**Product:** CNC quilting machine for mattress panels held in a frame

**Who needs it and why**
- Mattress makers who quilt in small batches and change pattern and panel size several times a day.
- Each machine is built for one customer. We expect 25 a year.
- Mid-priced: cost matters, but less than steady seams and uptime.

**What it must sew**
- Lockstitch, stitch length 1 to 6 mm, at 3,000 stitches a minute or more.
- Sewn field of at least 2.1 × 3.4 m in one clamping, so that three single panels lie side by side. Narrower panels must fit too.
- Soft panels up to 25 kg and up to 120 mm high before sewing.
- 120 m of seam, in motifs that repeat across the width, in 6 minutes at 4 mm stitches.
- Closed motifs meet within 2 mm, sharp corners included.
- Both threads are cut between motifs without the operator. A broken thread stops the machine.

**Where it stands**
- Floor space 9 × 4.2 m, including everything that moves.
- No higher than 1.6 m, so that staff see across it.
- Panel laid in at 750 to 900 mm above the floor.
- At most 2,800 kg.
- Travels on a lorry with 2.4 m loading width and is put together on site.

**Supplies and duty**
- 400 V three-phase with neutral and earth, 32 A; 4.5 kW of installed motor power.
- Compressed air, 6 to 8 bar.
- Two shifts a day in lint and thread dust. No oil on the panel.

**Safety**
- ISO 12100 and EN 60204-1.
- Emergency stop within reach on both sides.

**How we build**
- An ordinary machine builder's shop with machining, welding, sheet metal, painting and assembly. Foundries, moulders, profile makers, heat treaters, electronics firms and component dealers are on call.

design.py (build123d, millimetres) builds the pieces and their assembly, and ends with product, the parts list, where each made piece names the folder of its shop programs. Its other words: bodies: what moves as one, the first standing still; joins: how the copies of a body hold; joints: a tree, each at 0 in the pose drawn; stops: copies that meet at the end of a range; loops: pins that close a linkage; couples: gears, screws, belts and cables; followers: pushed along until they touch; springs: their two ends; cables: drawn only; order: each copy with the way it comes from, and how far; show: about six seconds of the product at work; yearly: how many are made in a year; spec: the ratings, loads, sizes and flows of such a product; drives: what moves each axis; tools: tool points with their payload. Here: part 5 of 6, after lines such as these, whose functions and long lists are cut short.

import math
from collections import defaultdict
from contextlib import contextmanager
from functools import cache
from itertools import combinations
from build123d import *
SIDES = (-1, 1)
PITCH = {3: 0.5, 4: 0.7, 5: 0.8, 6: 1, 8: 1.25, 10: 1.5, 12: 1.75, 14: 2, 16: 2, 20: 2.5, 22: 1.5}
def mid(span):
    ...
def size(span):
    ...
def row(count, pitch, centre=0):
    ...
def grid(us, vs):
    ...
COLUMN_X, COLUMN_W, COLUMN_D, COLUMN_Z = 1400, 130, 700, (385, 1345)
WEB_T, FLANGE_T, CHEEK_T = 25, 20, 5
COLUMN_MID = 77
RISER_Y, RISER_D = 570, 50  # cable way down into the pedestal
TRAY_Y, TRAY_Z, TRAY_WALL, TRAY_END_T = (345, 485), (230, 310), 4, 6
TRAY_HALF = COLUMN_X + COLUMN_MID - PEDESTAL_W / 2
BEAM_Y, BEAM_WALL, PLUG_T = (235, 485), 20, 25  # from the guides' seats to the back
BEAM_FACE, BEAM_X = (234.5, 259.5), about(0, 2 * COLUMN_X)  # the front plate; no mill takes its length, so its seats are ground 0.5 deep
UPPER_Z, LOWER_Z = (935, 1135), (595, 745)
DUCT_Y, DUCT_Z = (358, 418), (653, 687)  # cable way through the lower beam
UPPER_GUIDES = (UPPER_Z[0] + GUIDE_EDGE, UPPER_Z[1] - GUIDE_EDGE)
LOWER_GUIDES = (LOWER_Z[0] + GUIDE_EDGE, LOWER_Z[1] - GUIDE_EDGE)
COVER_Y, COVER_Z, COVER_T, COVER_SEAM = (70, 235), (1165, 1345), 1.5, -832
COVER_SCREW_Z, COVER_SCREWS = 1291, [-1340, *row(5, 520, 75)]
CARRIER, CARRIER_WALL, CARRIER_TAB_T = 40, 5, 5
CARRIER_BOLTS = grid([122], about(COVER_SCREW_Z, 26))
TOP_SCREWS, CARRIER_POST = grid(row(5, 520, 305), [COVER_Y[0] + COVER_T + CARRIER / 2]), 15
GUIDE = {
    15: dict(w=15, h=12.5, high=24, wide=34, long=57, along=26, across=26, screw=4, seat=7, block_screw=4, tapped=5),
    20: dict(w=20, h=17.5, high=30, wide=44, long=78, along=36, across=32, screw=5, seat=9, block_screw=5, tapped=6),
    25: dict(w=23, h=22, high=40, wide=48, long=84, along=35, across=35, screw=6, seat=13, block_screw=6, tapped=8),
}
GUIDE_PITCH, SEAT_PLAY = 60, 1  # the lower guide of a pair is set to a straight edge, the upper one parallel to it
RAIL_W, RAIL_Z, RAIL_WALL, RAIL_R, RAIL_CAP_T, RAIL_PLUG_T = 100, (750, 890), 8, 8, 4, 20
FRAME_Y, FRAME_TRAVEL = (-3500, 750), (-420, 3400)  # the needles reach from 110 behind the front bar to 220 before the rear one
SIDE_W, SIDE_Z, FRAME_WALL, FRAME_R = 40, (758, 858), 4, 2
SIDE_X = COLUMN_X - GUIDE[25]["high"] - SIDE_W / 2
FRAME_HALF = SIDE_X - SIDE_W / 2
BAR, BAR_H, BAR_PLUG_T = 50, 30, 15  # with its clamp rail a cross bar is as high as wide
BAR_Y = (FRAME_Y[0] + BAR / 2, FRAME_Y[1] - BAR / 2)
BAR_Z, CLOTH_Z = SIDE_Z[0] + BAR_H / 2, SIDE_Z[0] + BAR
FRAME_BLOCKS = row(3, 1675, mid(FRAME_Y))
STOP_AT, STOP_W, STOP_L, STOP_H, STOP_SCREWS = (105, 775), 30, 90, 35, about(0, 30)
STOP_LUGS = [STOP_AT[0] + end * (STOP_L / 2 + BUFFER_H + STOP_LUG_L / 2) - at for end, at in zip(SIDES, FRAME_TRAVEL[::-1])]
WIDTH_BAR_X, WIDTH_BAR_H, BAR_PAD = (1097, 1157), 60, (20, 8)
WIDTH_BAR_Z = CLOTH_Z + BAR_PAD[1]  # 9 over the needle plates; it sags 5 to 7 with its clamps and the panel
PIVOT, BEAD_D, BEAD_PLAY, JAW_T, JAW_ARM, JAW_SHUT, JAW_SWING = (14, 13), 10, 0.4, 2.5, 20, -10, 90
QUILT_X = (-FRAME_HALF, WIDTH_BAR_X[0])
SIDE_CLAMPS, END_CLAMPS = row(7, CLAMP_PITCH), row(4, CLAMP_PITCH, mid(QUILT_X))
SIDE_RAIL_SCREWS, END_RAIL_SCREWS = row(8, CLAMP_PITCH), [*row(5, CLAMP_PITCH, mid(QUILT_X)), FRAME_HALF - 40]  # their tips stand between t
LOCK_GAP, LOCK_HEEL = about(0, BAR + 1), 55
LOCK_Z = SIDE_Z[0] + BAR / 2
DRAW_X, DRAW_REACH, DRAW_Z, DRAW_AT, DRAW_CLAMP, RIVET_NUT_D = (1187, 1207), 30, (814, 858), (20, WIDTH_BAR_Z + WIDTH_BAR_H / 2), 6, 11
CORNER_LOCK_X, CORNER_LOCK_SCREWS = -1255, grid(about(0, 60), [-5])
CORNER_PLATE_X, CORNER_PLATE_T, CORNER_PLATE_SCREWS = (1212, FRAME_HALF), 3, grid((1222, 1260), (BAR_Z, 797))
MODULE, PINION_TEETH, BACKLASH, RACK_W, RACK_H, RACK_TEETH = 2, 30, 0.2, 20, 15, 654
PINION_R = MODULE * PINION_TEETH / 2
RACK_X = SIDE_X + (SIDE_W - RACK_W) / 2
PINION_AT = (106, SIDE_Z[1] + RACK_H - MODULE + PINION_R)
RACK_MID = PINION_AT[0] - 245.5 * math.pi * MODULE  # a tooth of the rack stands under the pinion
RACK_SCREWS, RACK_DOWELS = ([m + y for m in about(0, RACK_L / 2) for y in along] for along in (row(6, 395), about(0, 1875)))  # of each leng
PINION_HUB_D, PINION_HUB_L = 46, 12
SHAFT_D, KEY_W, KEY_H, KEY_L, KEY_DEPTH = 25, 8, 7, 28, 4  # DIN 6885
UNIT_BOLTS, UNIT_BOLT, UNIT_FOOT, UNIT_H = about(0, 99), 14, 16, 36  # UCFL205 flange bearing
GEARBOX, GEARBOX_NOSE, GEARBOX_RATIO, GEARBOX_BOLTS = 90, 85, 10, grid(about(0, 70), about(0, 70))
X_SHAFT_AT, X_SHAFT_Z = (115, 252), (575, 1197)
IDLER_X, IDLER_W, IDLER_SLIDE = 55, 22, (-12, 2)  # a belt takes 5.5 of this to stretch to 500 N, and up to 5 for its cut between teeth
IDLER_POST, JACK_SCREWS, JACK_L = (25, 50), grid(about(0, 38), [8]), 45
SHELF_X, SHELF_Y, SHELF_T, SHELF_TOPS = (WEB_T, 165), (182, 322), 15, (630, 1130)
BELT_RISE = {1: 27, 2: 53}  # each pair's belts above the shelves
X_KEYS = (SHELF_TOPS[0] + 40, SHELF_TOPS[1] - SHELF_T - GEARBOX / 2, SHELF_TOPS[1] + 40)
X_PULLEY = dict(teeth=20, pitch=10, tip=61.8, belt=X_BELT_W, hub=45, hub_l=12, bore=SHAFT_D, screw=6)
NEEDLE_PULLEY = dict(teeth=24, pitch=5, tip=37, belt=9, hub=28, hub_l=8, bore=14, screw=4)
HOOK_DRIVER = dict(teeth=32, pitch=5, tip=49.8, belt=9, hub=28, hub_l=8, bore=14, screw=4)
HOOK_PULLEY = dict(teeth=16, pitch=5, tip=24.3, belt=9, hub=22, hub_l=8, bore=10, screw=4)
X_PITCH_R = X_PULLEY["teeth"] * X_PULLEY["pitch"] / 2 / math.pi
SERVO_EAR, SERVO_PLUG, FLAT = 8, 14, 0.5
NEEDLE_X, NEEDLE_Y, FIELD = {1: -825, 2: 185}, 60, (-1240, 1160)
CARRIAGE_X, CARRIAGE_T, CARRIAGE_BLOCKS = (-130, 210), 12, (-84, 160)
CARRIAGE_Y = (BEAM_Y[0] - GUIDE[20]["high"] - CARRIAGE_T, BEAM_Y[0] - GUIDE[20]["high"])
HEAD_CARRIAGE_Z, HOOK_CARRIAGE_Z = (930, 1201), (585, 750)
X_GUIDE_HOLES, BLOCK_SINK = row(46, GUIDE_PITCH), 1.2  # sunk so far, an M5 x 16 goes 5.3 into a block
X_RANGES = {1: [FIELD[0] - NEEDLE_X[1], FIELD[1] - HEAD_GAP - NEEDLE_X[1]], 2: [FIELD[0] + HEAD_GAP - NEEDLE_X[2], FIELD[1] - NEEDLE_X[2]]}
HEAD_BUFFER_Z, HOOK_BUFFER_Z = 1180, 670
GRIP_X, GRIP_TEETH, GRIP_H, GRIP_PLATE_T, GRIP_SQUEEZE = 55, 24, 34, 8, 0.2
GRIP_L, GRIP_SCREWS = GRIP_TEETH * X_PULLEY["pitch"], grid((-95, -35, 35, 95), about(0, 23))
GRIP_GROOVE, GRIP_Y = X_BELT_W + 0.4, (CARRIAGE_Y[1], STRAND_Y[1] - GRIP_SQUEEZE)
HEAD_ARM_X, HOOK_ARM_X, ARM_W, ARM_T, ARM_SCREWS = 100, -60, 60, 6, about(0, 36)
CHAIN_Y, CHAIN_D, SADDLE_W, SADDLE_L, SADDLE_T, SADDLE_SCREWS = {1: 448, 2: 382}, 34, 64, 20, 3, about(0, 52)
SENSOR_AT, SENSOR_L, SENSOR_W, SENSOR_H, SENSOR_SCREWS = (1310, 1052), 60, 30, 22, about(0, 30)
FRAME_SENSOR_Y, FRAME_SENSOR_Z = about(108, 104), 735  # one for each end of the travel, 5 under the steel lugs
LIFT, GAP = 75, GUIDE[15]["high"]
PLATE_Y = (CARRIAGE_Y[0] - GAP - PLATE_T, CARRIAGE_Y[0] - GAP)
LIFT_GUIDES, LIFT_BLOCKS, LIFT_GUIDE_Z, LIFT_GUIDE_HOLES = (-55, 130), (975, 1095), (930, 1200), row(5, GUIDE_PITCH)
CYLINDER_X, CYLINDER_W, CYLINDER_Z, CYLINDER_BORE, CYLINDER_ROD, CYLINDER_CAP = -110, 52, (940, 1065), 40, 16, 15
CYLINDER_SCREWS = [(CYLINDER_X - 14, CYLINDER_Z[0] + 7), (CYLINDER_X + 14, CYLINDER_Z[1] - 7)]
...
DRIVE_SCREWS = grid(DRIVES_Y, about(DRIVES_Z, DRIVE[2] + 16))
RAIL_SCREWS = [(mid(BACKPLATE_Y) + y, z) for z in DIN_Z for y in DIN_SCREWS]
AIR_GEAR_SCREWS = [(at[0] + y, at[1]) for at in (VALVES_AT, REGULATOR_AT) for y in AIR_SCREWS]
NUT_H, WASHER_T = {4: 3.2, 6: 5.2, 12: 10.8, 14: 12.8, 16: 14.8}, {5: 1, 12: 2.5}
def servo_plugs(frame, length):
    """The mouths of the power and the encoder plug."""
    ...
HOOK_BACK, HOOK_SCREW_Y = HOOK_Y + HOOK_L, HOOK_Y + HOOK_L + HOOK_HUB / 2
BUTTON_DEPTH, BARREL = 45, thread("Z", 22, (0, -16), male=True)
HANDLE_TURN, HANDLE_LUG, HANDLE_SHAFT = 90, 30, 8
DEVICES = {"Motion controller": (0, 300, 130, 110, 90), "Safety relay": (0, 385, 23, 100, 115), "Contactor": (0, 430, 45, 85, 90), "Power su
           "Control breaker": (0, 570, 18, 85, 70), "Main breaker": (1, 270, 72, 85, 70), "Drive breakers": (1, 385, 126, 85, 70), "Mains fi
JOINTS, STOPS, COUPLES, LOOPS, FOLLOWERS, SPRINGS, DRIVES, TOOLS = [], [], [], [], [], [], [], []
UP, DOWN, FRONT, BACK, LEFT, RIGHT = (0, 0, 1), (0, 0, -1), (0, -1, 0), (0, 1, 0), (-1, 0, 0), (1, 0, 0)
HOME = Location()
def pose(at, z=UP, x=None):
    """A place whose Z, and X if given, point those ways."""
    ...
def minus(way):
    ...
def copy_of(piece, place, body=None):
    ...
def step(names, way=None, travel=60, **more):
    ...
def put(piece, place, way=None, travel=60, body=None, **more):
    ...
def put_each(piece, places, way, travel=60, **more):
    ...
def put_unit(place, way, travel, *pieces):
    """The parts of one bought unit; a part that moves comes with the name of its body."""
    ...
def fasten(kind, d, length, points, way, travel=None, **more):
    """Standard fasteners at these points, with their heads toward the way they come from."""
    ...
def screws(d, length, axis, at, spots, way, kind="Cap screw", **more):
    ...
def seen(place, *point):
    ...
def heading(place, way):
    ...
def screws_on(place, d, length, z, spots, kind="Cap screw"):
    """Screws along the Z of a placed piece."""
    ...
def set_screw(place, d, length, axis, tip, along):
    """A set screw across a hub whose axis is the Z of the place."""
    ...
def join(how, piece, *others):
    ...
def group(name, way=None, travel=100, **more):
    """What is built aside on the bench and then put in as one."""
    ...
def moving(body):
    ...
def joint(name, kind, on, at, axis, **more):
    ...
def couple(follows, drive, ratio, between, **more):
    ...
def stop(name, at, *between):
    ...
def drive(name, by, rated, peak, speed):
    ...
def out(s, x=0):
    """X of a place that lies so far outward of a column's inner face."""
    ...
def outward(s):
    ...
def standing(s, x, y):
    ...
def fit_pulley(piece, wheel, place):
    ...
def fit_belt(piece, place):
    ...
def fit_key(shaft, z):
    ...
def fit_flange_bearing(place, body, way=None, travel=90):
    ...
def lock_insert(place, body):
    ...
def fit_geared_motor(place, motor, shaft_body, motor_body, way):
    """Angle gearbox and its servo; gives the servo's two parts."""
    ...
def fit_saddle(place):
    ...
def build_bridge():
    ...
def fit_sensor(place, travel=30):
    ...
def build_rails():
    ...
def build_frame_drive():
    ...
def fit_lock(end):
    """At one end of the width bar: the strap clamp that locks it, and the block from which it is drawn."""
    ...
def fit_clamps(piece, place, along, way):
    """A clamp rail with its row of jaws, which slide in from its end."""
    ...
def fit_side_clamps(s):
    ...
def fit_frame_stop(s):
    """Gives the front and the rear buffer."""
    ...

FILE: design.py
def build_frame():
    racks, lugs, bar_x = {}, {}, mid(WIDTH_BAR_X)
    with moving("frame"), group("frame", FRONT, size(FRAME_Y) + 300):
        for end, name, y in zip(SIDES, ("Front", "Rear"), BAR_Y):
            with group("cross bar", UP):
                bar, face = put(f"{name} bar", Pos(0, y, BAR_Z)), y + end * BAR / 2
                for s in SIDES:
                    join("weld", bar, put("Bar plug", standing(end, s * (FRAME_HALF - BAR_PLUG_T / 2), y) * Pos(0, 0, BAR_Z), outward(s)))  # TIG
                fit_clamps(f"{name} clamp rail", standing(-end, 0, face) * Pos(0, 0, SIDE_Z[0] + BAR_H), [-end * x for x in END_CLAMPS], UP)
                screws(5, 20, "Z", SIDE_Z[0] + BAR_H - FRAME_WALL, grid(END_RAIL_SCREWS, [face - end * PIVOT[0]]), DOWN, travel=60)
                lock = pose((CORNER_LOCK_X, face, LOCK_Z), (0, end, 0), outward(-end))
                put_unit(lock, (0, end, 0), 30, "Corner lock", "Corner lock bail")
                screws_on(lock, 4, 20, 14, CORNER_LOCK_SCREWS)
                if end < 0:
                    put("Corner plate", HOME, FRONT)
                    screws(4, 8, "Y", face - CORNER_PLATE_T, CORNER_PLATE_SCREWS, FRONT, "Button screw")
        for s, piece in zip(SIDES, ("Left side", "Right side")):
            with group("side", outward(s)):
                side, wall = put(piece, Pos(s * SIDE_X, 0, 0)), s * (SIDE_X + SIDE_W / 2 - FRAME_WALL)
                lugs[s] = put_each("Stop lug", [pose((wall + s * FRAME_WALL, y, STOP_AT[1]), outward(s), BACK) for y in STOP_LUGS], outward(s))
                screws(8, 20, "X", wall, LUG_BOLTS, outward(-s), travel=60)
                join("press", side, *screws(6, 10, "Z", SIDE_Z[1] - FRAME_WALL, grid([s * RACK_X], [RACK_MID + y for y in RACK_DOWELS]), UP, "Dowel"))
                racks[s] = put("Rack", Pos(s * RACK_X, RACK_MID, SIDE_Z[1]), UP)
                fasten("Cap screw", 5, 10, [(s * RACK_X, RACK_MID + y, SIDE_Z[1] - FRAME_WALL) for y in RACK_SCREWS], DOWN, 120)
                put_each("Frame block", [pose((out(s), y, mid(RAIL_Z)), outward(-s), BACK) for y in FRAME_BLOCKS], outward(s))
                screws(6, 10, "X", wall, [h for y in FRAME_BLOCKS for h in block_holes(25, y, mid(RAIL_Z))], outward(-s), travel=60)
                if s < 0:
                    fit_side_clamps(s)
            screws(8, 20, "X", s * (FRAME_HALF + FRAME_WALL), bar_bolts(-1) + bar_bolts(1), outward(s), travel=60)
            for end, y in zip(SIDES, FRAME_Y):
                join("press", side, put("Side plug", standing(end, s * SIDE_X, y) * Pos(0, 0, mid(SIDE_Z)), (0, end, 0), 20))
        with group("width bar", UP):
            width_bar = put("Width bar", Pos(bar_x, mid(FRAME_Y), WIDTH_BAR_Z))
            for end, y in zip(SIDES, FRAME_Y):
                join("weld", width_bar, *put_each("Bar pad", [Pos(bar_x, y - end * at, CLOTH_Z) for at in (BAR_PAD[0] / 2, BAR / 2 + LOCK_HEEL)], DOWN))
                join("crimp", width_bar, put("Rivet nut", pose((WIDTH_BAR_X[1], y - end * DRAW_AT[0], DRAW_AT[1]), RIGHT), RIGHT, 20))
                join("press", width_bar, put("Width bar plug", standing(end, bar_x, y) * Pos(0, 0, WIDTH_BAR_Z + WIDTH_BAR_H / 2), (0, end, 0), 20))
            fit_side_clamps(1)
        fit_lock(-1)
    with moving("frame"):
        fit_lock(1)
    joint("frame", "slide", "base", (out(1, -GUIDE[25]["h"] / 2), FRAME_BLOCKS[1], mid(RAIL_Z)), BACK, range=list(FRAME_TRAVEL))
    TOOLS.append({"on": "Front bar-1", "at": [mid(QUILT_X), mid(FRAME_Y), CLOTH_Z], "payload_kg": 25})
    for s, side in zip(SIDES, ("left", "right")):
        buffers = fit_frame_stop(s)
        place = pose((s * RACK_X, *PINION_AT), outward(-s), (0, -s, 0))
        with moving(f"{side} pinion"):
            pinion = put("Pinion", place, outward(-s))
            set_screw(place, 6, 10, "Y", SHAFT_D / 2, (RACK_W + PINION_HUB_L) / 2)
        couple(f"{side} pinion", "frame", math.degrees(1 / PINION_R), (pinion, racks[s]))
    for at, buffer, lug in zip(FRAME_TRAVEL[::-1], buffers, lugs[1]):
        stop("frame", at, lug, buffer)


def carriage_gearbox(s):
    return Pos(out(s, X_SHAFT_AT[0]), X_SHAFT_AT[1], X_KEYS[1])


def build_carriage_drive(n, s):
    """The vertical shaft of pair n in the column on side s; gives its pulleys by level."""
    body, shaft, rise, (_, y) = f"drive shaft {n}", Pos(out(s, X_SHAFT_AT[0]), X_SHAFT_AT[1], 0), BELT_RISE[n], X_SHAFT_AT
    bearing, wheels = shaft * pose((0, 0, SHELF_TOPS[0] - SHELF_T), DOWN, (0, s, 0)), []
    with group("carriage drive", outward(s), 250):
        with moving(body):
            put("Vertical shaft", shaft)
            fit_key(shaft, X_KEYS[1])
        servo = fit_geared_motor(carriage_gearbox(s), "Carriage", body, f"carriage motor {n}", UP)
        with moving(body):
            for top, key, way in zip(SHELF_TOPS, X_KEYS[::2], (-1, 1)):
                fit_key(shaft, key)
                hub = 1 if n == 1 else -1
                wheels.append(fit_pulley("Carriage pulley", {**X_PULLEY, "from": (0, 0, way * hub)}, shaft * pose((0, 0, top + rise), (0, 0, hub), RIGHT)))
        fit_flange_bearing(bearing, body)
        lock_insert(bearing, body)
    screws(8, 30, "Z", SHELF_TOPS[1], shifted(GEARBOX_BOLTS, out(s, X_SHAFT_AT[0]), y), UP)
    screws_on(bearing, UNIT_BOLT, 30, UNIT_FOOT, grid(UNIT_BOLTS, [0]), "Hex bolt")
    joint(body, "hinge", "base", seen(shaft, 0, 0, X_KEYS[1]), UP)
    drive(f"carriage {n}", servo, 680, 2000, 500)
    return dict(zip(("lower", "upper"), wheels))


def build_idlers(n, s, levels):
    """The far ends of pair n's belts, in the column on side s."""
    rise, at = BELT_RISE[n], (out(s, IDLER_X), X_SHAFT_AT[1])
    for level, top in zip(("lower", "upper"), SHELF_TOPS):
        body = f"{level} idler {n}"
        put(f"{'Low' if n == 1 else 'High'} idler post", Pos(*at, top), outward(s), 150)
        levels[level] = put_unit(Pos(*at, top + rise), outward(s), 150, ("Idler", body), "Idler hub")[0]
        screws(12, 70 if n == 1 else 100, "Z", top + rise + IDLER_W / 2, [at], UP, "Hex bolt")
        screws(6, JACK_L, "X", out(s, WEB_T + JACK_L), shifted(JACK_SCREWS, at[1], top), outward(s))
        fasten("Washer", 12, 0, [(*at, top - SHELF_T)], DOWN)
        fasten("Nut", 12, 0, [(*at, top - SHELF_T - WASHER_T[12])], DOWN)
        joint(body, "hinge", "base", (*at, top + rise), UP)
    return levels


def build_beam_guides():
    """Gives the buffers at the ends of each beam."""
    blocks, buffers = defaultdict(list), {}
    for guides, body, buffer_z in ((LOWER_GUIDES, "hook carriage", HOOK_BUFFER_Z), (UPPER_GUIDES, "carriage", HEAD_BUFFER_Z)):
        for z in guides:
            names = [copy_of("Beam guide", pose((0, BEAM_Y[0], z), FRONT, RIGHT))]
            for n, x in NEEDLE_X.items():
                pair = [copy_of("Beam block", pose((x + at, BEAM_Y[0], z), FRONT, RIGHT), f"{body} {n}") for at in CARRIAGE_BLOCKS]
                names += pair
                blocks[f"{body} {n}"] += pair
            step(names, FRONT)
        covered = [at for at in X_GUIDE_HOLES if any(abs(at - x - u) < GUIDE[20]["long"] * 2 / 3 for x, u in grid(NEEDLE_X.values(), CARRIAGE_BLOCKS))]
        slid = {name: [2 * GUIDE_PITCH, 0, 0] for n in NEEDLE_X for name in blocks[f"{body} {n}"]}
        for places, more in (([at for at in X_GUIDE_HOLES if at not in covered], {}), (covered, {"aside": slid})):
            screws(5, 20, "Y", BEAM_Y[0] - GUIDE[20]["seat"], grid(places, guides), FRONT, travel=60, **more)
        buffers[body] = [put("Buffer", pose((out(s), mid(CARRIAGE_Y), buffer_z), outward(-s)), outward(-s), 20) for s in SIDES]
    for s in SIDES:
        fit_sensor(pose((s * SENSOR_AT[0], BEAM_FACE[0], SENSOR_AT[1]), FRONT, outward(-s)))
        fit_sensor(pose((out(s), FRAME_SENSOR_Y[s < 0], FRAME_SENSOR_Z), outward(-s), (0, -s, 0)), 250)
    return buffers


def build_carriage(n, piece, guides, grip, arm_x, arm_z, arm_way, buffer_z):
    """Plate, belt clamp, chain arm and buffer; gives plate, clamp and buffer."""
    x = NEEDLE_X[n]
    clamp = put("Belt clamp", Pos(grip[0], 0, grip[1]), FRONT)
    plate = put(piece, Pos(x, 0, 0), FRONT, 250)
    screws(5, 16, "Y", CARRIAGE_Y[0] + BLOCK_SINK, [h for at in CARRIAGE_BLOCKS for z in guides for h in block_holes(20, x + at, z)], FRONT, "Sunk screw")
    screws(4, 35, "Y", CARRIAGE_Y[0], shifted(GRIP_SCREWS, *grip), FRONT, "Sunk screw")
    put(f"{'Long' if n == 1 else 'Short'} chain arm", Pos(x + arm_x, 0, arm_z - (ARM_T if arm_way == DOWN else 0)), arm_way)
    screws(5, 16, "Z", arm_z + arm_way[2] * ARM_T, grid([x + arm_x + at for at in ARM_SCREWS], [mid(CARRIAGE_Y)]), arm_way)
    fit_saddle(pose((x + arm_x, CHAIN_Y[n], arm_z + arm_way[2] * ARM_T), arm_way, RIGHT))
    buffer = put("Buffer", pose((x + CARRIAGE_X[1], mid(CARRIAGE_Y), buffer_z), RIGHT), RIGHT, 20) if n == 1 else None
    return plate, clamp, buffer


def along_y(x, y, z):
    """A round piece whose axis runs rearward from that point."""
    return pose((x, y, z), BACK, RIGHT)


def fit_bearing(name, place, way, body, shaft):
    """Pressed onto its shaft by the inner ring; gives the outer ring."""
    inner, outer = put_unit(place, way, 60, (f"{name} inner ring", body), f"{name} outer ring")
    join("press", inner, shaft)
    return outer


def fit_spindle(name, x, z, seats, rear, body, housing, flywheel=False):
    """A sleeve on the front bearing's outer ring presses it home before anything stands behind it. The rear outer ring is a slip fit."""
    with group("spindle", BACK, 120):
        shaft = put(f"{name} shaft", Pos(x, 0, z), body=body)
        join("press", fit_bearing(name, along_y(x, seats[0], z), FRONT, body, shaft), housing)
    if flywheel:
        join("press", put("Flywheel", along_y(x, FLYWHEEL_Y[0], z), BACK, 70, body), shaft)
    fit_bearing(rear, along_y(x, seats[1], z), BACK, body, shaft)
    return shaft


def hook_motor_place(n):
    return along_y(NEEDLE_X[n], HOOK_PLATE_Y[0], HOOK_MOTOR_Z)

def build_hook_unit(n):
    x, here, on, hook, motor = NEEDLE_X[n], Pos(NEEDLE_X[n], 0, 0), f"hook carriage {n}", f"hook {n}", f"hook motor {n}"
    axis = Pos(x, 0, HOOK_Z)
    put_each("Plate spacer", [along_y(x + u, HOOK_PLATE_Y[1], z) for u, z in HOOK_SPACERS], FRONT)
    with group("hook unit", FRONT, 300):
        housing = put("Hook housing", here)
        fit_spindle("Hook", x, HOOK_Z, HOOK_BEARINGS, "Hook", hook, housing)
        put("Hook plate", here, BACK)
        screws(6, 20, "Y", HOOK_PLATE_Y[1], shifted(HOOK_BOLTS, x, 0), BACK, "Sunk screw")
        servo = put_unit(hook_motor_place(n), FRONT, 50, "Hook motor", ("Hook rotor", motor))
        screws(5, 16, "Y", HOOK_PLATE_Y[0] - SERVO_EAR, servo_holes(60, x, HOOK_MOTOR_Z), FRONT)
        with moving(motor):
            large = fit_pulley("Hook motor pulley", HOOK_DRIVER, along_y(x, PULLEY_Y, HOOK_MOTOR_Z))
        with moving(hook):
            small = fit_pulley("Hook pulley", HOOK_PULLEY, along_y(x, PULLEY_Y, HOOK_Z))
        band = fit_belt("Hook belt", Pos(x, PULLEY_Y, 0))
        for s in SIDES:
            put("Belt hood", Pos(x, HOOD_Y[1], mid(HOOK_PLATE_Z)) * Rot(0, 90 - 90 * s, 0) * Rot(0, 0, -90), BACK)
            screws(4, 8, "X", x + s * (MOTOR_PLATE_W / 2 + COVER_T), shifted(grid([0], HOOD_SCREWS), mid(HOOK_PLATE_Y), mid(HOOK_PLATE_Z)), outward(s), "Button screw")
        put_unit(axis, FRONT, 70, ("Hook", hook), "Hook basket", "Bobbin case", "Bobbin")
        with moving(hook):
            fasten("Set screw", 4, 4, [(x, HOOK_SCREW_Y, HOOK_Z + HOOK_BORE / 2 + 4)], UP, 40)
        put("Basket finger", here, FRONT)
        screws(4, 10, "Y", HOOK_BOX_Y[0] - FINGER_T, shifted(FINGER_SCREWS, x, 0), FRONT)
        trimmer = put_unit(here, RIGHT, 40, "Trimmer", ("Trimmer knife", f"knife {n}"))
        screws(4, 60, "X", x + HOOK_BOX_W / 2 + TRIMMER_W, TRIMMER_SCREWS, RIGHT)
        put("Needle plate", Pos(x, 0, HOOK_BOX_Z[1]), UP)
        screws(4, 12, "Z", TABLE_Z, shifted(NEEDLE_PLATE_SCREWS, x, 0), UP, "Sunk screw")
        put("Hook oiler", here, FRONT, 130)
        screws(4, 30, "Y", HOOK_PLATE_Y[0] - OILER_D, shifted(OILER_SCREWS, x, 0), FRONT)
    screws(6, 40, "Y", HOOK_PLATE_Y[0], shifted(HOOK_SPACERS, x, 0), FRONT)
    put("Hook shroud", here, UP, 60)
    screws(4, 16, "X", x - HOOK_BOX_W / 2 - 2 * SHROUD_T, TRIMMER_SCREWS, LEFT)
    joint(hook, "hinge", on, (x, HOOK_BEARINGS[0], HOOK_Z), FRONT)
    joint(motor, "hinge", on, (x, HOOK_PLATE_Y[0], HOOK_MOTOR_Z), FRONT)
    couple(motor, hook, HOOK_PULLEY["teeth"] / HOOK_DRIVER["teeth"], (large, small), belt=band)
    drive(hook, servo, 0.5, 1.5, 42000)  # geared to the needle by the controller, two turns a stitch; the beak takes the loop at 207 degrees
    joint(f"knife {n}", "slide", on, (x + mid(KNIFE_SLIDE), NEEDLE_Y, KNIFE_Z), LEFT, range=[0, KNIFE_STROKE])
    drive(f"knife {n}", trimmer, 60, 80, 300)
    for at in (0, KNIFE_STROKE):
        stop(f"knife {n}", at, *trimmer)


def knee_point():
    """Where take-up lever and rocker meet while the needle is up."""
    reach, toward = math.dist((0, PIN_Z), ROCKER_AT), math.atan2(ROCKER_AT[1] - PIN_Z, ROCKER_AT[0])
    turn = toward - math.acos((KNEE_L ** 2 + reach ** 2 - ROCKER_L ** 2) / (2 * KNEE_L * reach))
    return KNEE_L * math.cos(turn), PIN_Z + KNEE_L * math.sin(turn)


def build_mechanism(n):
    """The head's housing with all that works in it. Every screw of a head or hook unit is set with thread lock."""
    x, here, head, knee = NEEDLE_X[n], Pos(NEEDLE_X[n], 0, 0), f"head {n}", knee_point()
    shaft, link, bar, lever, rocker, foot = (f"{name} {n}" for name in ("main shaft", "link", "needle bar", "take-up", "rocker", "foot"))
    presser = (x + PRESSER_AT[0], PRESSER_AT[1])
    housing = put("Head housing", here)

    def fit_needle_bush(z, way, felt_z):
        join("press", housing, put("Needle bush", pose((x, NEEDLE_Y, z), way), way, 40))
        join("glue", housing, put("Oil felt", Pos(x, NEEDLE_Y, felt_z), path=[[0, 0, -6 * way[2]], [0, -40, 0]]))

    fit_needle_bush(HEAD_Z[0], DOWN, ROOM_Z[0])
    for z, way in zip(HEAD_Z, (DOWN, UP)):
        join("press", housing, put("Presser bush", pose((*presser, z), way), way, 40))
    spindle = fit_spindle("Main", x, SHAFT_Z, MAIN_BEARINGS, "Rear", shaft, housing, flywheel=True)
    join("press", housing, *screws(6, 20, "Y", HEAD_Y[1] - 12, shifted(HEAD_DOWELS, x, 0), BACK, "Dowel"))
    join("press", housing, put("Filler plug", Pos(x + WELL_AT[0], WELL_AT[1], HEAD_Z[1]), UP, 15))
    join("press", housing, put("Rocker pin", along_y(x + ROCKER_AT[0], CRANK_Y[0], ROCKER_AT[1]), FRONT, 100))
    put("Rocker collar", pose((x + ROCKER_AT[0], ROOM_Y, ROCKER_AT[1]), FRONT), FRONT, 100)
    spring = put("Presser spring", Pos(*presser, SPRING_Z[0]), FRONT, 100)
    with moving(foot):
        with group("follower", FRONT, 100):
            follower = put("Follower", Pos(x, PRESSER_AT[1], FOLLOWER_Z))
            join("press", follower, put("Guide bush", Pos(x + GUIDE_PIN_X, PRESSER_AT[1], FOLLOWER_Z - GUIDE_BUSH[1] / 2), UP, 20))
        presser_bar = put("Presser bar", Pos(*presser, 0), UP, 220)
        join("press", fasten("Dowel", 3, 12, [(presser[0], presser[1] + 6, FOLLOWER_Z)], FRONT, 80)[0], follower, presser_bar)
    join("press", housing, put("Guide pin", Pos(x + GUIDE_PIN_X, PRESSER_AT[1], HEAD_Z[0]), DOWN, 100))
    with moving(shaft):
        with group("crank", FRONT, 100):
            crank = put("Crank", Pos(x, 0, SHAFT_Z))
            eccentric = put("Eccentric ring", along_y(x, RING_Y, SHAFT_Z + HOP / 2), BACK, 20)
            join("glue", crank, eccentric)  # retaining compound
            join("press", crank, put("Crank pin", along_y(x, LINK_Y - SIDE_PLAY, PIN_Z), FRONT, 35))
        join("press", crank, spindle)
        fasten("Set screw", 6, 20, [(x + CRANK_SEAT / 2 - FLAT + 20, mid(CRANK_Y), SHAFT_Z)], RIGHT, 130)

    def swing(piece, body, y, root, tip, eyes):
        place = Pos(x + root[0], y, root[1]) * Rot(0, -math.degrees(math.atan2(tip[1] - root[1], tip[0] - root[0])), 0)
        with moving(body), group(body.rpartition(" ")[0], FRONT, 80):
            arm = put(piece, place)
            join("press", arm, *put_each("Needle bearing", [along_y(x + u, y, z) for u, z in eyes], FRONT, 15))
            if body == lever:
                join("glue", arm, put("Eyelet", pose(seen(place, TAKE_UP_TIP[0], 0, TAKE_UP_TIP[1]), FRONT), FRONT, 10))
            if body == rocker:
                join("press", arm, put("Knee pin", along_y(x + tip[0], y + LEVER_T - KNEE_PIN_L, tip[1]), FRONT, 25))

    swing("Take up rocker", rocker, CRANK_Y[0], ROCKER_AT, knee, [ROCKER_AT])
    swing("Take up lever", lever, TAKE_UP_Y, (0, PIN_Z), knee, [(0, PIN_Z), knee])
    swing("Needle link", link, LINK_Y, (0, PIN_Z), (0, WRIST_Z), [(0, PIN_Z), (0, WRIST_Z)])
    fit_needle_bush(HEAD_Z[1], UP, ROOM_Z[1] - FELT_T)
    with moving(shaft):
        screws(5, 0, "Y", LINK_Y - SIDE_PLAY, [(x, PIN_Z)], FRONT, "Washer")
        screws(5, 8, "Y", LINK_Y - SIDE_PLAY - WASHER_T[5], [(x, PIN_Z)], FRONT, "Button screw")
    with moving(bar):
        put("Bar clamp", Pos(x, NEEDLE_Y, WRIST_Z), FRONT)
        with group("needle bar", DOWN, 230):
            join("glue", put("Needle bar", Pos(x, NEEDLE_Y, 0)), put("Needle holder", Pos(x, NEEDLE_Y, 0), DOWN, 20))  # retaining compound
        fasten("Set screw", 5, 5, [(x, NEEDLE_Y - (NEEDLE_BAR_D - BAR_PLAY) / 2 - 5, WRIST_Z)], FRONT)
        needle = put("Needle", Pos(x, NEEDLE_Y, NEEDLE_TOP), DOWN, 20)
        fasten("Set screw", 3, 5, [(x + NEEDLE_SHANK / 2 + 5, NEEDLE_Y, mid((HOLDER_Z[0], NEEDLE_BAR_Z[0])))], RIGHT)
    with moving(foot):
        with group("cup foot", DOWN, 70):
            cup, arm = put("Cup foot", Pos(x, NEEDLE_Y, CUP_Z[0])), put("Foot arm", Pos(x, NEEDLE_Y, CUP_Z[1] - FOOT_ARM_T), UP)
            join("weld", cup, arm)  # TIG
        screws(5, 20, "X", presser[0] - FOOT_EYE / 2, [(presser[1] + FOOT_SCREW_Y, CUP_Z[1] - FOOT_ARM_T / 2)], LEFT)
        join("clamp", arm, presser_bar)
    with group("face plate", FRONT, 60):
        face = put("Face plate", Pos(x, HEAD_Y[0] - FACE_T, 0))
        join("glue", face, *put_each("Eyelet", [pose((x + u, HEAD_Y[0] - FACE_T, z), FRONT) for u, z in FACE_EYES], FRONT, 10))
    screws(4, 12, "Y", HEAD_Y[0] - FACE_T, shifted(FACE_SCREWS, x, 0), FRONT, "Button screw")
    for u, y in TENSIONERS:
        put_unit(Pos(x + u, y, HEAD_Z[1]), UP, 20, "Tensioner", "Tension nut")
    put("Break sensor", pose((x + BREAK_SENSOR_AT[0], HEAD_WING_Y, BREAK_SENSOR_AT[1]), FRONT), path=[[0, -10, 0], [0, 0, 40]])
    put("Check spring", pose((x + CHECK_SPRING_AT[0], HEAD_WING_Y, CHECK_SPRING_AT[1]), FRONT, RIGHT), path=[[0, -10, 0], [0, 0, -40]])
    put("Take up guard", pose((x, 0, 0), BACK, UP), FRONT, 90)
    screws(4, 6, "Y", TAKE_UP_GUARD_FOLD[0][1], shifted(TAKE_UP_GUARD_SCREWS, x, 0), FRONT, "Button screw")
    with group("thread stand", UP, 30):
        put("Thread stand", here)
        fasten("Nut", STAND_D, 0, [(x + STAND_FOOT[0], STAND_FOOT[1], HEAD_Z[1] + NUT_H[STAND_D])], DOWN)
    pin_y = LINK_Y + LEVER_T / 2
    joint(shaft, "hinge", head, (x, MAIN_BEARINGS[0], SHAFT_Z), FRONT)
    joint(link, "hinge", shaft, (x, pin_y, PIN_Z), FRONT)
    joint(bar, "slide", head, (x, NEEDLE_Y, HEAD_Z[0]), UP, range=[-2 * CRANK, 0])
    LOOPS.append({"between": [link, bar], "at": [x, pin_y, WRIST_Z], "axis": list(FRONT)})
    joint(lever, "hinge", shaft, (x, TAKE_UP_Y + LEVER_T / 2, PIN_Z), FRONT)
    joint(rocker, "hinge", head, (x + ROCKER_AT[0], CRANK_Y[0] + LEVER_T / 2, ROCKER_AT[1]), FRONT)
    LOOPS.append({"between": [lever, rocker], "at": [x + knee[0], TAKE_UP_Y + LEVER_T / 2, knee[1]], "axis": list(FRONT)})
    joint(foot, "slide", head, (*presser, SPRING_Z[0]), UP, range=[-HOP, 0])
    FOLLOWERS.append({"joint": foot, "between": [follower, eccentric], "toward": 1})
    SPRINGS.append({"copy": spring, "from": [head, [*presser, SPRING_Z[0]]], "to": [foot, [*presser, SPRING_Z[1]]]})
    TOOLS.append({"on": needle, "at": [x, NEEDLE_Y, NEEDLE_TOP - NEEDLE_L], "payload_kg": 0})


def needle_motor_place(n):
    return pose((NEEDLE_X[n], CARRIAGE_Y[0] + MOTOR_PLATE_T, NEEDLE_MOTOR_Z), FRONT, RIGHT)


def build_head(n):
    x, here, head, on, motor = NEEDLE_X[n], Pos(NEEDLE_X[n], 0, 0), f"head {n}", f"carriage {n}", f"needle motor {n}"
    put_each("Lift guide", [pose((x + u, CARRIAGE_Y[0], mid(LIFT_GUIDE_Z)), FRONT, UP) for u in LIFT_GUIDES], FRONT)
    screws(4, 16, "Y", CARRIAGE_Y[0] - GUIDE[15]["seat"], [(x + u, mid(LIFT_GUIDE_Z) + z) for u, z in grid(LIFT_GUIDES, LIFT_GUIDE_HOLES)], FRONT)
    cylinder = put_unit(here, FRONT, 200, "Lift cylinder", ("Lift piston", head))
    screws(5, 60, "Y", CARRIAGE_Y[0] - CYLINDER_W, shifted(CYLINDER_SCREWS, x, 0), FRONT)
    with moving(head):
        with group("head", UP, 500):
            put("Head plate", here)
            put_each("Lift block", [pose((x + u, CARRIAGE_Y[0], z), FRONT, UP) for u, z in grid(LIFT_GUIDES, LIFT_BLOCKS)], BACK)
            screws(4, 16, "Y", PLATE_Y[0], [h for u, z in grid(LIFT_GUIDES, LIFT_BLOCKS) for h in block_holes(15, x + u, z)], FRONT, "Sunk screw")
            with group("mechanism", FRONT):
                build_mechanism(n)
            screws(6, 25, "Y", PLATE_Y[1], shifted(HEAD_BOLTS, x, 0), BACK, "Sunk screw")
            with moving(f"main shaft {n}"):
                lower = fit_pulley("Needle pulley", NEEDLE_PULLEY, along_y(x, PULLEY_Y, SHAFT_Z))
            put_each("Plate spacer", [along_y(x + u, PLATE_Y[1], z) for u, z in MOTOR_SPACERS], BACK)
            with group("needle motor", BACK):
                put("Motor plate", Pos(x, CARRIAGE_Y[0], NEEDLE_MOTOR_Z))
                servo = put_unit(needle_motor_place(n), BACK, 50, "Needle motor", ("Needle rotor", motor))
                screws(5, 16, "Y", CARRIAGE_Y[0] + MOTOR_PLATE_T + SERVO_EAR, servo_holes(60, x, NEEDLE_MOTOR_Z), BACK)
                with moving(motor):
                    upper = fit_pulley("Needle pulley", {**NEEDLE_PULLEY, "from": DOWN}, along_y(x, PULLEY_Y, NEEDLE_MOTOR_Z))
            screws(6, 40, "Y", CARRIAGE_Y[0] + MOTOR_PLATE_T, shifted(MOTOR_SPACERS, x, 0), BACK)
            band = fit_belt("Needle belt", Pos(x, PULLEY_Y, 0))
            put("Belt guard", here, BACK)
            screws(4, 12, "Y", PLATE_Y[1] + 2 * BELT_GUARD_T, shifted(BELT_GUARD_SCREWS, x, 0), BACK, "Button screw")
            dish = put("Cone dish", here, RIGHT, 120)
            screws(5, 16, "Y", PLATE_Y[0] - DISH_T, shifted(DISH_SCREWS, x, 0), FRONT)
            cone = Pos(x + CONE_AT[0], CONE_AT[1], DISH_Z + DISH_T)
            put("Spool pin", cone, UP, 20)
            join("rests", put_unit(cone, UP, 100, "Cone core", "Thread cone")[0], dish)
        put("Lift lug", here, UP, 80)
        screws(6, 60, "X", x + LUG_X[0], grid([mid(PLATE_Y)], LUG_SCREWS), LEFT)
    joint(head, "slide", on, (x + LIFT_GUIDES[0], CARRIAGE_Y[0] - 8, LIFT_BLOCKS[0]), UP, range=[0, LIFT])
    drive(head, cylinder, 750, 1000, 120)
    for at in (0, LIFT):
        stop(head, at, *cylinder)
    joint(motor, "hinge", head, (x, CARRIAGE_Y[0], NEEDLE_MOTOR_Z), FRONT)
    couple(motor, f"main shaft {n}", 1, (upper, lower), belt=band)
    drive(f"main shaft {n}", servo, 1.6, 4.8, 21000)


def build_carriages():
    buffers = build_beam_guides()
    idlers = {n: build_idlers(n, -s, {}) for n, s in zip(NEEDLE_X, SIDES)}
    wheels = {n: build_carriage_drive(n, s) for n, s in zip(NEEDLE_X, SIDES)}
    parked, plates, bands, grips = {1: {"carriage 2": X_RANGES[2][1]}, 2: {"carriage 1": X_RANGES[1][0]}}, {}, {}, {}
    for n, s in zip(NEEDLE_X, SIDES):
        for level, body, top in zip(("lower", "upper"), ("hook carriage", "carriage"), SHELF_TOPS):
            grips[n, level] = (NEEDLE_X[n] + GRIP_X + grip_offset(BELT_RISE[n]), top + BELT_RISE[n])
            put("Belt plate", Pos(grips[n, level][0], GRIP_Y[1], grips[n, level][1]), FRONT, body=f"{body} {n}")
    for n, s in zip(NEEDLE_X, SIDES):
        for level, top in zip(("lower", "upper"), SHELF_TOPS):
            bands[n, level] = put("Carriage belt", standing(s, 0, X_SHAFT_AT[1]) * Pos(0, 0, top + BELT_RISE[n]), in_place="threaded")
    for n, x in NEEDLE_X.items():
        upper, lower, shaft, per_mm = f"carriage {n}", f"hook carriage {n}", f"drive shaft {n}", math.degrees(1 / X_PITCH_R)
        joint(upper, "slide", "base", (x, BEAM_Y[0] - 10, UPPER_GUIDES[0]), RIGHT, range=X_RANGES[n], after={**parked[n], f"head {n}": LIFT, f"head {3 - n}": LIFT})
        joint(lower, "slide", "base", (x, BEAM_Y[0] - 10, LOWER_GUIDES[0]), RIGHT, range=X_RANGES[n])
        with moving(lower):
            plates[lower] = build_carriage(n, "Hook carriage", LOWER_GUIDES, grips[n, "lower"], HOOK_ARM_X, HOOK_CARRIAGE_Z[0], DOWN, HOOK_BUFFER_Z)
            build_hook_unit(n)
        with moving(upper):
            plates[upper] = build_carriage(n, "Head carriage", UPPER_GUIDES, grips[n, "upper"], HEAD_ARM_X, HEAD_CARRIAGE_Z[1], UP, HEAD_BUFFER_Z)
            build_head(n)
        couple(shaft, upper, per_mm, (wheels[n]["upper"], plates[upper][1]), belt=bands[n, "upper"])
        couple(lower, shaft, 1 / per_mm, (plates[lower][1], wheels[n]["lower"]), belt=bands[n, "lower"])
        for level in ("lower", "upper"):
            couple(f"{level} idler {n}", shaft, 1, (idlers[n][level], wheels[n][level]), belt=bands[n, level])
    first, second = "carriage 1", "carriage 2"
    stop(first, X_RANGES[1][0], plates[first][0], buffers["carriage"][0])
    stop(first, X_RANGES[1][1], plates[first][2], plates[second][0])
    stop(second, X_RANGES[2][0], plates[second][0], plates[first][2])
    stop(second, X_RANGES[2][1], plates[second][0], buffers["carriage"][1])


def build_cover():
    with group("cover carrier", UP):
        carrier = put("Cover carrier", HOME)
        for s in SIDES:
            join("weld", carrier, put("Carrier tab", Pos(out(s, -CARRIER_TAB_T / 2), 0, 0), outward(s)))
        join("weld", carrier, *put_each("Carrier post", [Pos(*at, 0) for at in TOP_SCREWS], UP))
    for s in SIDES:
        screws(6, 20, "X", out(s, -CARRIER_TAB_T), CARRIER_BOLTS, outward(-s))
    for piece in ("Short cover", "Long cover"):
        put(piece, HOME, path=[[0, 0, 95], [0, -11, 0], [0, 0, 200]])
    screws(5, 8, "Y", COVER_Y[0], grid(COVER_SCREWS, [COVER_SCREW_Z]), FRONT, "Button screw")
    screws(5, 8, "Z", COVER_Z[1], TOP_SCREWS, UP, "Button screw")


def fit_control(piece, place):
    put(piece, place, heading(place, UP))
    put("Ring nut", place * Pos(0, 0, -FASCIA_T - 6), heading(place, DOWN))


def on_backplate(y, z, height=0):
    return pose((BACKPLATE_X - height, y, z), LEFT, FRONT)


def build_backplate():
    plate = put("Backplate", Pos(BACKPLATE_X, 0, 0))
    join("press", put("Backplate trim", on_backplate(mid(WINDOW_Y), mid(WINDOW_Z)), LEFT, 20), plate)
    put_each("Servo drive", [on_backplate(y, DRIVES_Z) for y in DRIVES_Y], LEFT)
    rails = put_each("Mounting rail", [on_backplate(mid(BACKPLATE_Y), z) for z in DIN_Z], LEFT)
    put("Valve block", on_backplate(*VALVES_AT), LEFT)
    put("Air regulator", on_backplate(*REGULATOR_AT), LEFT)
    screws(4, 8, "X", BACKPLATE_X - 3, DRIVE_SCREWS + AIR_GEAR_SCREWS, LEFT)
    screws(4, 5, "X", BACKPLATE_X - 1, RAIL_SCREWS, LEFT, "Button screw")
    for name, (level, y, *_) in DEVICES.items():
        join("snap", put(name, on_backplate(y, DIN_Z[level]), LEFT, 30), rails[level])
    put_each("Board post", [on_backplate(*h) for h in shifted(BOARD_HOLES, *BOARD_AT)], LEFT, 15)
    put("Interface board", on_backplate(*BOARD_AT, BOARD_POST), LEFT)
    screws_on(on_backplate(*BOARD_AT, BOARD_POST), 3, 6, BOARD_T, BOARD_HOLES)
    screws(6, 10, "X", BACKPLATE_X, [EARTH_AT], LEFT)
    screws(6, 0, "X", BACKPLATE_X + BACKPLATE_T, [EARTH_AT], RIGHT, "Nut")


def shell_with_nuts(piece, way, *rows):
    with group("shell", way, 60):
        shell = put(piece, HOME)
        for points, side in rows:
            join("press", shell, *put_each("Clinch nut", [pose(at, side) for at in points], side, 10))
    return shell


def weld_cabinet(s, first, second, frames):
    join("weld", first, second)
    for piece, x, way in frames:
        join("weld", put(piece, Pos(s * x, 0, 0), outward(way), 30), first, second)

def build_cabinets():
    for s in SIDES:
        x = out(s, STRIP_X)
        with group("button strip", FRONT):
            put("Button strip", Pos(x, -FASCIA_T, 0))
            for piece, z in zip(("Stop button", "Red button", "Green button", "Yellow button", "Selector"), BUTTON_Z):
                fit_control(piece, pose((x, -FASCIA_T, z), FRONT, RIGHT))
        screws(4, 10, "Y", -FASCIA_T, shifted(STRIP_SCREWS, x, 0), FRONT, "Button screw")
    inner = CABINET_X + CABINET_FRAME_T / 2
    with group("guard cabinet", RIGHT):
        shell = Pos(CABINET_X + (GUARD_W - SHEET_T) / 2, 0, 0)
        weld_cabinet(1, put("Guard shell", shell), put("Guard shell", shell * Pos(0, COLUMN_D, sum(CABINET_Z)) * Rot(180, 0, 0), UP),
                     [("Guard frame", inner, -1), ("Guard frame", CABINET_X + GUARD_W - SHEET_T - CABINET_FRAME_T / 2, 1)])
    switch = pose((out(-1, DOOR_SWITCH_AT[0]), FLANGE_T, DOOR_SWITCH_AT[1]), BACK, RIGHT)
    put("Door switch", switch, BACK, 30)
    screws_on(switch, 4, 25, DOOR_SWITCH[2], grid(DOOR_SWITCH_SCREWS, [0]))
    with moving("cabinet"), group("control cabinet", LEFT):
        facing = heading(SCREEN_AT, UP)
        back = shell_with_nuts("Back shell", None, ([spot("Y", COLUMN_D - SHEET_T, *at) for at in BACK_NUTS], FRONT))
        desk = shell_with_nuts("Desk shell", UP, ([seen(SCREEN_AT, *at, -SHEET_T) for at in BEZEL_SCREWS], minus(facing)), ([spot("Y", SHEET_T, *at) for at in DESK_NUTS], BACK))
        weld_cabinet(-1, back, desk, [("Desk frame", inner, 1), ("Desk rim", -CONTROL_X[0] - CABINET_FRAME_T / 2, -1)])
        screws(6, 8, "X", -CABINET_X - CABINET_FRAME_T, [CABINET_EARTH], LEFT)
        case, seal, glass = put_unit(SCREEN_AT, facing, 70, "Panel pc", "Screen seal", "Screen")
        join("glue", seal, case, glass)
        fasten("Nut", 4, 0, [seen(SCREEN_AT, *stud, -SHEET_T) for stud in PC_STUDS], minus(facing), 80)
        put("Bezel", SCREEN_AT, facing)
        screws_on(SCREEN_AT, 4, 8, BEZEL_T, BEZEL_SCREWS, "Button screw")
        with group("switch plate", FRONT):
            put("Switch plate", Pos(SWITCH_PLATE_X, -FASCIA_T, 0))
            handle = pose((SWITCH_PLATE_X, -FASCIA_T, ISOLATOR_Z), FRONT, RIGHT)
            parts = put_unit(handle, FRONT, 45, "Isolator plate", ("Isolator knob", "isolator"))
            joint("isolator", "hinge", "cabinet", handle.position, FRONT, range=[0, HANDLE_TURN], holds_by=list(parts))
            for at in (0, HANDLE_TURN):
                stop("isolator", at, *parts)
            put("Isolator", handle * Pos(0, 0, -FASCIA_T), BACK)
            for piece, (u, z) in (("Pilot lamp", LAMP_AT), ("Usb socket", USB_AT)):
                fit_control(piece, pose((SWITCH_PLATE_X + u, -FASCIA_T, z), FRONT, RIGHT))
        screws(4, 6, "Y", -FASCIA_T, shifted(SWITCH_PLATE_SCREWS, SWITCH_PLATE_X, 0), FRONT, "Button screw")
        put_each("Backplate post", [pose((-CABINET_X - CABINET_FRAME_T, *at), LEFT) for at in BACKPLATE_POSTS], LEFT, 20)
        with group("backplate", LEFT, 450):
            build_backplate()
        screws(6, 12, "X", BACKPLATE_X, BACKPLATE_POSTS, LEFT)
        for piece, z in zip(("Fan", "Air outlet"), FAN_Z):
            place = pose((FAN_X, COLUMN_D, z), BACK, RIGHT)
            put(piece, place, BACK)
            screws_on(place, 4, 12, 8, FAN_SCREWS, "Button screw")
        place = pose(spot("Y", COLUMN_D, *INLET_AT), BACK, RIGHT)
        put("Mains inlet", place, BACK)
        screws_on(place, 4, 10, 6, INLET_SCREWS, "Button screw")
        fit_control("Air inlet", pose(spot("Y", COLUMN_D, *AIR_INLET_AT), BACK, RIGHT))
    screws(6, 16, "X", CABINET_X + CABINET_FRAME_T, CABINET_BOLTS, RIGHT)
    for z in HINGE_Z:
        put_unit(Pos(*HINGE_AT, z), BACK, 40, "Fixed leaf", ("Swinging leaf", "cabinet"))
    screws(6, 16, "Y", COLUMN_D + HINGE_LEAF[1], hinge_holes(HINGE_AT[0], 1), BACK, "Button screw")
    with moving("cabinet"):
        screws(6, 16, "Y", COLUMN_D + HINGE_LEAF[1], hinge_holes(HINGE_AT[0], -1), BACK, "Button screw")
        screws(6, 0, "Y", COLUMN_D - SHEET_T, hinge_holes(HINGE_AT[0], -1), FRONT, "Nut")
        latch = put("Latch plate", HOME, FRONT)
        screws(4, 8, "Y", -LATCH_T, LATCH_SCREWS, FRONT, "Button screw")
    for s, piece, width, body in zip(SIDES, ("Desk panel", "Guard panel"), (CONTROL_W, GUARD_W), ("cabinet", "base")):
        with moving(body):
            put(piece, Pos(s * (CABINET_X + width - SHEET_T / 2), 0, 0), outward(s))
            screws(5, 8, "X", s * (CABINET_X + width), PANEL_SCREWS, outward(s), "Button screw")
    place, undone = pose((out(-1, LATCH_KNOB[0]), -LATCH_T, LATCH_KNOB[1]), FRONT), 360 * (LATCH_STUD + 1) / PITCH[8]
    knob = put("Latch knob", place, FRONT, 30, "latch")
    joint("latch", "screw", "base", place.position, FRONT, pitch=PITCH[8], range=[0, undone], comes_out=True)
    stop("latch", 0, knob, latch)
    joint("cabinet", "hinge", "base", (*HINGE_AT, HINGE_Z[0]), DOWN, range=[0, CABINET_SWING], after={"latch": undone})
    stop("cabinet", 0, "Desk frame-1", "Front flange-1")
    stop("cabinet", CABINET_SWING, back, "Rear rail-1")


def load_panel():
    with moving("frame"):
        quilt = put("Quilt", HOME, in_place="opened")  # it is laid in while the jaws stand open
        join("rests", quilt, "Front clamp rail-1", "Rear clamp rail-1", "Clamp rail-1", "Clamp rail-2")


build_bridge()
build_rails()
build_frame_drive()
build_frame()
build_carriages()
build_cover()
build_cabinets()
load_panel()


# ======== Cables and hoses ========
CABLES = []
POWER, SIGNAL, HOSE, THIN, TWIN = (8, "#d86a1c plastic"), (6, "#3c8a50 plastic"), (6, "black plastic"), (4, "grey plastic"), (4, "#2848a0 plastic")
MAINS, FEED, EARTH, THREAD, WICK = (12, "black rubber"), (7, "black rubber"), (5, "#9ab820 plastic"), (0.4, "white plastic"), (3, "clear")
CHAIN = (CHAIN_D, "black plastic")
WIRING_X, TRUNK_X, BRANCH_Z = BACKPLATE_X - DRIVE[0] - 45, 157, 920  # the leads run before the drives and behind the backplate, and branch in the columns
SLOTS = iter(grid(row(7, 11, mid(WINDOW_Y)), row(5, 11, mid(WINDOW_Z))))  # places in the backplate's window
LANES = iter(row(7, 8, mid(DUCT_Y)))  # places in the lower beam
LOOP = (300, 110)  # depth and width of the slack that lets the cabinet swing
UPPER_RUNS = (UPPER_Z[1] + CHAIN_D / 2, HEAD_CARRIAGE_Z[1] + ARM_T + CHAIN_D / 2)
LOWER_RUNS = (TRAY_Z[0] + TRAY_WALL + CHAIN_D / 2, HOOK_CARRIAGE_Z[0] - ARM_T - CHAIN_D / 2)
IN_CHAIN = iter(2 * [(-8, -5), (8, -5), (-10, 4), (0, 9), (10, 4), (0, 0), (-8, -4), (8, -4), (0, 6)])  # six leads to a head, three to a hook


def lead(kind, *way):
    """A cable through corners, bent at three diameters or at a corner's fourth number. It starts in the cabinet; a body's name holds for the corners after it."""
    (d, finish), corners, body, through = kind, [], "cabinet", []
    for item in way:
        if isinstance(item, str):
            body = item
        else:
            corners.append((body, Vector(*item[:3]), item[3] if len(item) > 3 else 3 * d + 1))
    legs = [b[1] - a[1] for a, b in zip(corners, corners[1:])]
    for (body, at, radius), before, after in zip(corners, legs[:1] + legs, legs + legs[-1:]):
        back = min(radius * math.tan(math.radians(before.get_angle(after)) / 2), before.length / 2, after.length / 2)
        for point, ahead in ((at - before.normalized() * back, before), (at + after.normalized() * back, after)):
            if not through or math.dist(through[-1][1], tuple(point)) > 0.5:
                through.append([body, [round(c, 2) for c in point], [round(c, 4) for c in ahead.normalized()]])
    CABLES.append({"d": d, "finish": finish, "through": through})


def terminal(name, y=0, z=0):
    level, at, _, _, deep = DEVICES[name]
    return BACKPLATE_X - deep, at + y, DIN_Z[level] + z


def drive_socket(k, z, y=0):
    return BACKPLATE_X - DRIVE[0], DRIVES_Y[k] + y, DRIVES_Z + z


def board_socket(x, side):
    return seen(on_backplate(*BOARD_AT, BOARD_POST), x, side * BOARD_ROW, BOARD_T + 9)


def valve_port(k, z):
    return BACKPLATE_X - VALVES[1], VALVES_AT[0] + row(4, 22)[k], VALVES_AT[1] + z


def regulator_port(y, z):
    return BACKPLATE_X - REGULATOR[1], REGULATOR_AT[0] + y, REGULATOR_AT[1] + z


def across_plate(a, b, x=WIRING_X):
    """Out of a terminal, then square across in front of the devices until it stands before b."""
    elbow = [(x, a[1], b[2])] if min(abs(a[1] - b[1]), abs(a[2] - b[2])) > 60 else []
    return [a, (x, *a[1:]), *elbow, (x, *b[1:])]


def patch(kind, a, b, x=WIRING_X):
    lead(kind, *across_plate(a, b, x), b)


def to_wall(kind, a, b, run_in):
    """To a device in the cabinet's front or back, which it nears along Y."""
    lead(kind, *across_plate(a, (0, b[1] + run_in, b[2]), b[0]), b)


def to_column(a, s, z, y=None):
    """From a terminal through the backplate and a hanging loop to that height in a column; the right one is reached through the lower beam."""
    slot_y, slot_z = next(SLOTS)
    x, low, rise = out(-1, TRUNK_X + (slot_z - mid(WINDOW_Z)) / 2), slot_z - LOOP[0], slot_y - LOOP[1]
    way = [*across_plate(a, (x, slot_y, slot_z)), (x, slot_y, slot_z), (x, slot_y, low), "base"]
    if s < 0:
        return [*way, (x, rise, low), (x, y or rise, z)] if y is None or z < low else [*way, (x, rise, low), (x, rise, z), (x, y, z)]
    lane, far = next(LANES), out(1, TRUNK_X + 20)
    return [*way, (x, lane, low), (x, lane, mid(DUCT_Z)), (far, lane, mid(DUCT_Z)), (far, lane, z)]


def chain_loop(n, runs, arm_x, body, dy=0, dz=0):
    """Gives the fixed end of pair n's cable chain, and the way from there round its bend onto the carriage."""
    travel = [NEEDLE_X[n] + arm_x + end for end in X_RANGES[n]]
    radius, y = size(runs) / 2 - dz, CHAIN_Y[n] + dy
    bend = (travel[1] + NEEDLE_X[n] + arm_x) / 2 + 50 + radius
    return (mid(travel) - SADDLE_L / 2, y, runs[0] + dz), [(bend, y, runs[0] + dz, radius), (bend, y, runs[1] - dz, radius), body]


def to_head(n, a, turn_at):
    """Over the upper beam and through the chain, up to a corner that lies so far from the needle."""
    dy, dz = next(IN_CHAIN)
    way, (anchor, loop) = to_column(a, -1, UPPER_RUNS[0] + dz), chain_loop(n, UPPER_RUNS, HEAD_ARM_X, f"carriage {n}", dy, dz)
    return [*way, (way[-1][0], *anchor[1:]), *loop, (NEEDLE_X[n] + turn_at, anchor[1], UPPER_RUNS[1] - dz)]


def to_hook(n, a, turn_at):
    """Down through the pedestal, along the tray and through the chain."""
    (dy, dz), side = next(IN_CHAIN), 12 * (1.5 - n)
    anchor, loop = chain_loop(n, LOWER_RUNS, HOOK_ARM_X, f"hook carriage {n}", dy, dz)
    x, y, z, entry = out(-1, COLUMN_MID + side), RISER_Y + dy, mid(TRAY_Z) + dy, mid(TRAY_Y) + side
    return [*to_column(a, -1, COLUMN_Z[0] + 150, y), (x, y, COLUMN_Z[0] + 150), (x, y, z), (x, entry, z), (50 - TRAY_HALF, entry, z), (200 - TRAY_HALF, *anchor[1:]),
            *loop, (NEEDLE_X[n] + turn_at, anchor[1], LOWER_RUNS[1] - dz)]


def motor_leads(k, place, frame, length):
    """For the power and the encoder lead: kind, the socket on drive k, the plug on the motor."""
    return zip((POWER, SIGNAL), (drive_socket(k, -65), drive_socket(k, -35)), (seen(place, *plug) for plug in servo_plugs(frame, length)))


def wire_supply():
    inlet, block_at = spot("Y", COLUMN_D - 20, *INLET_AT), terminal("Terminal row", 35, -15)
    lead(MAINS, inlet, (inlet[0], block_at[1], inlet[2]), (inlet[0], *block_at[1:]), block_at)
    for start, side in ((terminal("Terminal row", 35, 15), -1), (terminal("Main breaker", 0, 30), 1)):
        to_wall(MAINS, start, (SWITCH_PLATE_X + side * 14, ISOLATOR_DEPTH, ISOLATOR_Z + side * 14), 80)
    patch(MAINS, terminal("Main breaker", 15, -30), terminal("Mains filter", 0, -35))
    patch(MAINS, terminal("Mains filter", 0, 35), terminal("Contactor", 0, -30))
    patch(MAINS, terminal("Contactor", 0, 30), terminal("Drive breakers", 0, -30))
    patch(MAINS, terminal("Main breaker", -20, -30), terminal("Control breaker", 0, -30), WIRING_X - 30)
    patch(FEED, terminal("Control breaker", 0, 30), terminal("Power supply", 0, -50))
    patch(EARTH, terminal("Terminal row", -35, -15), (BACKPLATE_X - 6, *EARTH_AT))
    patch(EARTH, terminal("Terminal row", -20, -15), (-CABINET_X - CABINET_FRAME_T - 6, *CABINET_EARTH), WIRING_X - 10)
    lead(EARTH, *across_plate(terminal("Terminal row", -5, -15), (0, *COLUMN_EARTH), WIRING_X - 20), "base", (out(-1, WEB_T + 6), *COLUMN_EARTH))
    x, y, z = out(-1, DOOR_SWITCH_AT[0] - DOOR_SWITCH[0] / 2), FLANGE_T + DOOR_SWITCH[2] / 2, DOOR_SWITCH_AT[1]
    lead(THIN, *to_column(terminal("Safety relay", 0, 10), -1, z), (x + 25, y + 80, z), (x + 25, y, z), (x, y, z))
    for k, y in enumerate(row(7, 18)):
        patch(FEED, terminal("Drive breakers", y, 30), drive_socket(k, 65), WIRING_X - 12)
        patch(THIN, drive_socket(k - 1, 5, 12) if k else terminal("Motion controller", -50, 40), drive_socket(k, 5, -12))
        patch(TWIN, drive_socket(k - 1, 35, 12) if k else terminal("Safety relay", 0, 40), drive_socket(k, 35, -12))
    low_volts = [terminal("Power supply", y, 50) for y in row(6, 9)]
    for start, end in zip(low_volts, (terminal("Motion controller", 50, 40), terminal("Safety relay", 0, 20), board_socket(BOARD_SUPPLY, -1))):
        patch(THIN, start, end, WIRING_X + 20)
    screen = [seen(SCREEN_AT, x, -80, -PC_BODY[2]) for x in (-50, -80, -110)]
    to_wall(THIN, low_volts[3], screen[0], 60)
    to_wall(THIN, low_volts[4], (FAN_X + FAN_HOLE / 2 - 2.5, COLUMN_D - FAN_DEPTH, FAN_Z[0]), -40)
    to_wall(TWIN, low_volts[5], spot("Y", BUTTON_DEPTH - FASCIA_T, SWITCH_PLATE_X + LAMP_AT[0], LAMP_AT[1]), 60)
    to_wall(SIGNAL, terminal("Motion controller", -25, 40), screen[1], 60)
    usb, bow = spot("Y", BUTTON_DEPTH - FASCIA_T, SWITCH_PLATE_X + USB_AT[0], USB_AT[1]), screen[2][1] + 40
    lead(THIN, screen[2], (screen[2][0], bow, screen[2][2]), (usb[0], bow, usb[2]), usb)
    patch(THIN, terminal("Motion controller", -50, -40), board_socket(BOARD_BUS, -1), WIRING_X + 20)
    patch(TWIN, terminal("Safety relay"), terminal("Contactor", 10), WIRING_X + 50)
    patch(TWIN, terminal("Safety relay", 0, -15), regulator_port(-30, 0), WIRING_X + 50)
    for k, x in enumerate(BOARD_OUTPUTS):
        patch(TWIN, board_socket(x, -1), valve_port(k, -25), WIRING_X + 100 + 4 * k)
    to_wall(HOSE, regulator_port(30, -35), spot("Y", COLUMN_D - 16, *AIR_INLET_AT), -60)
    patch(HOSE, regulator_port(0, 35), valve_port(3, -8), WIRING_X + 80)
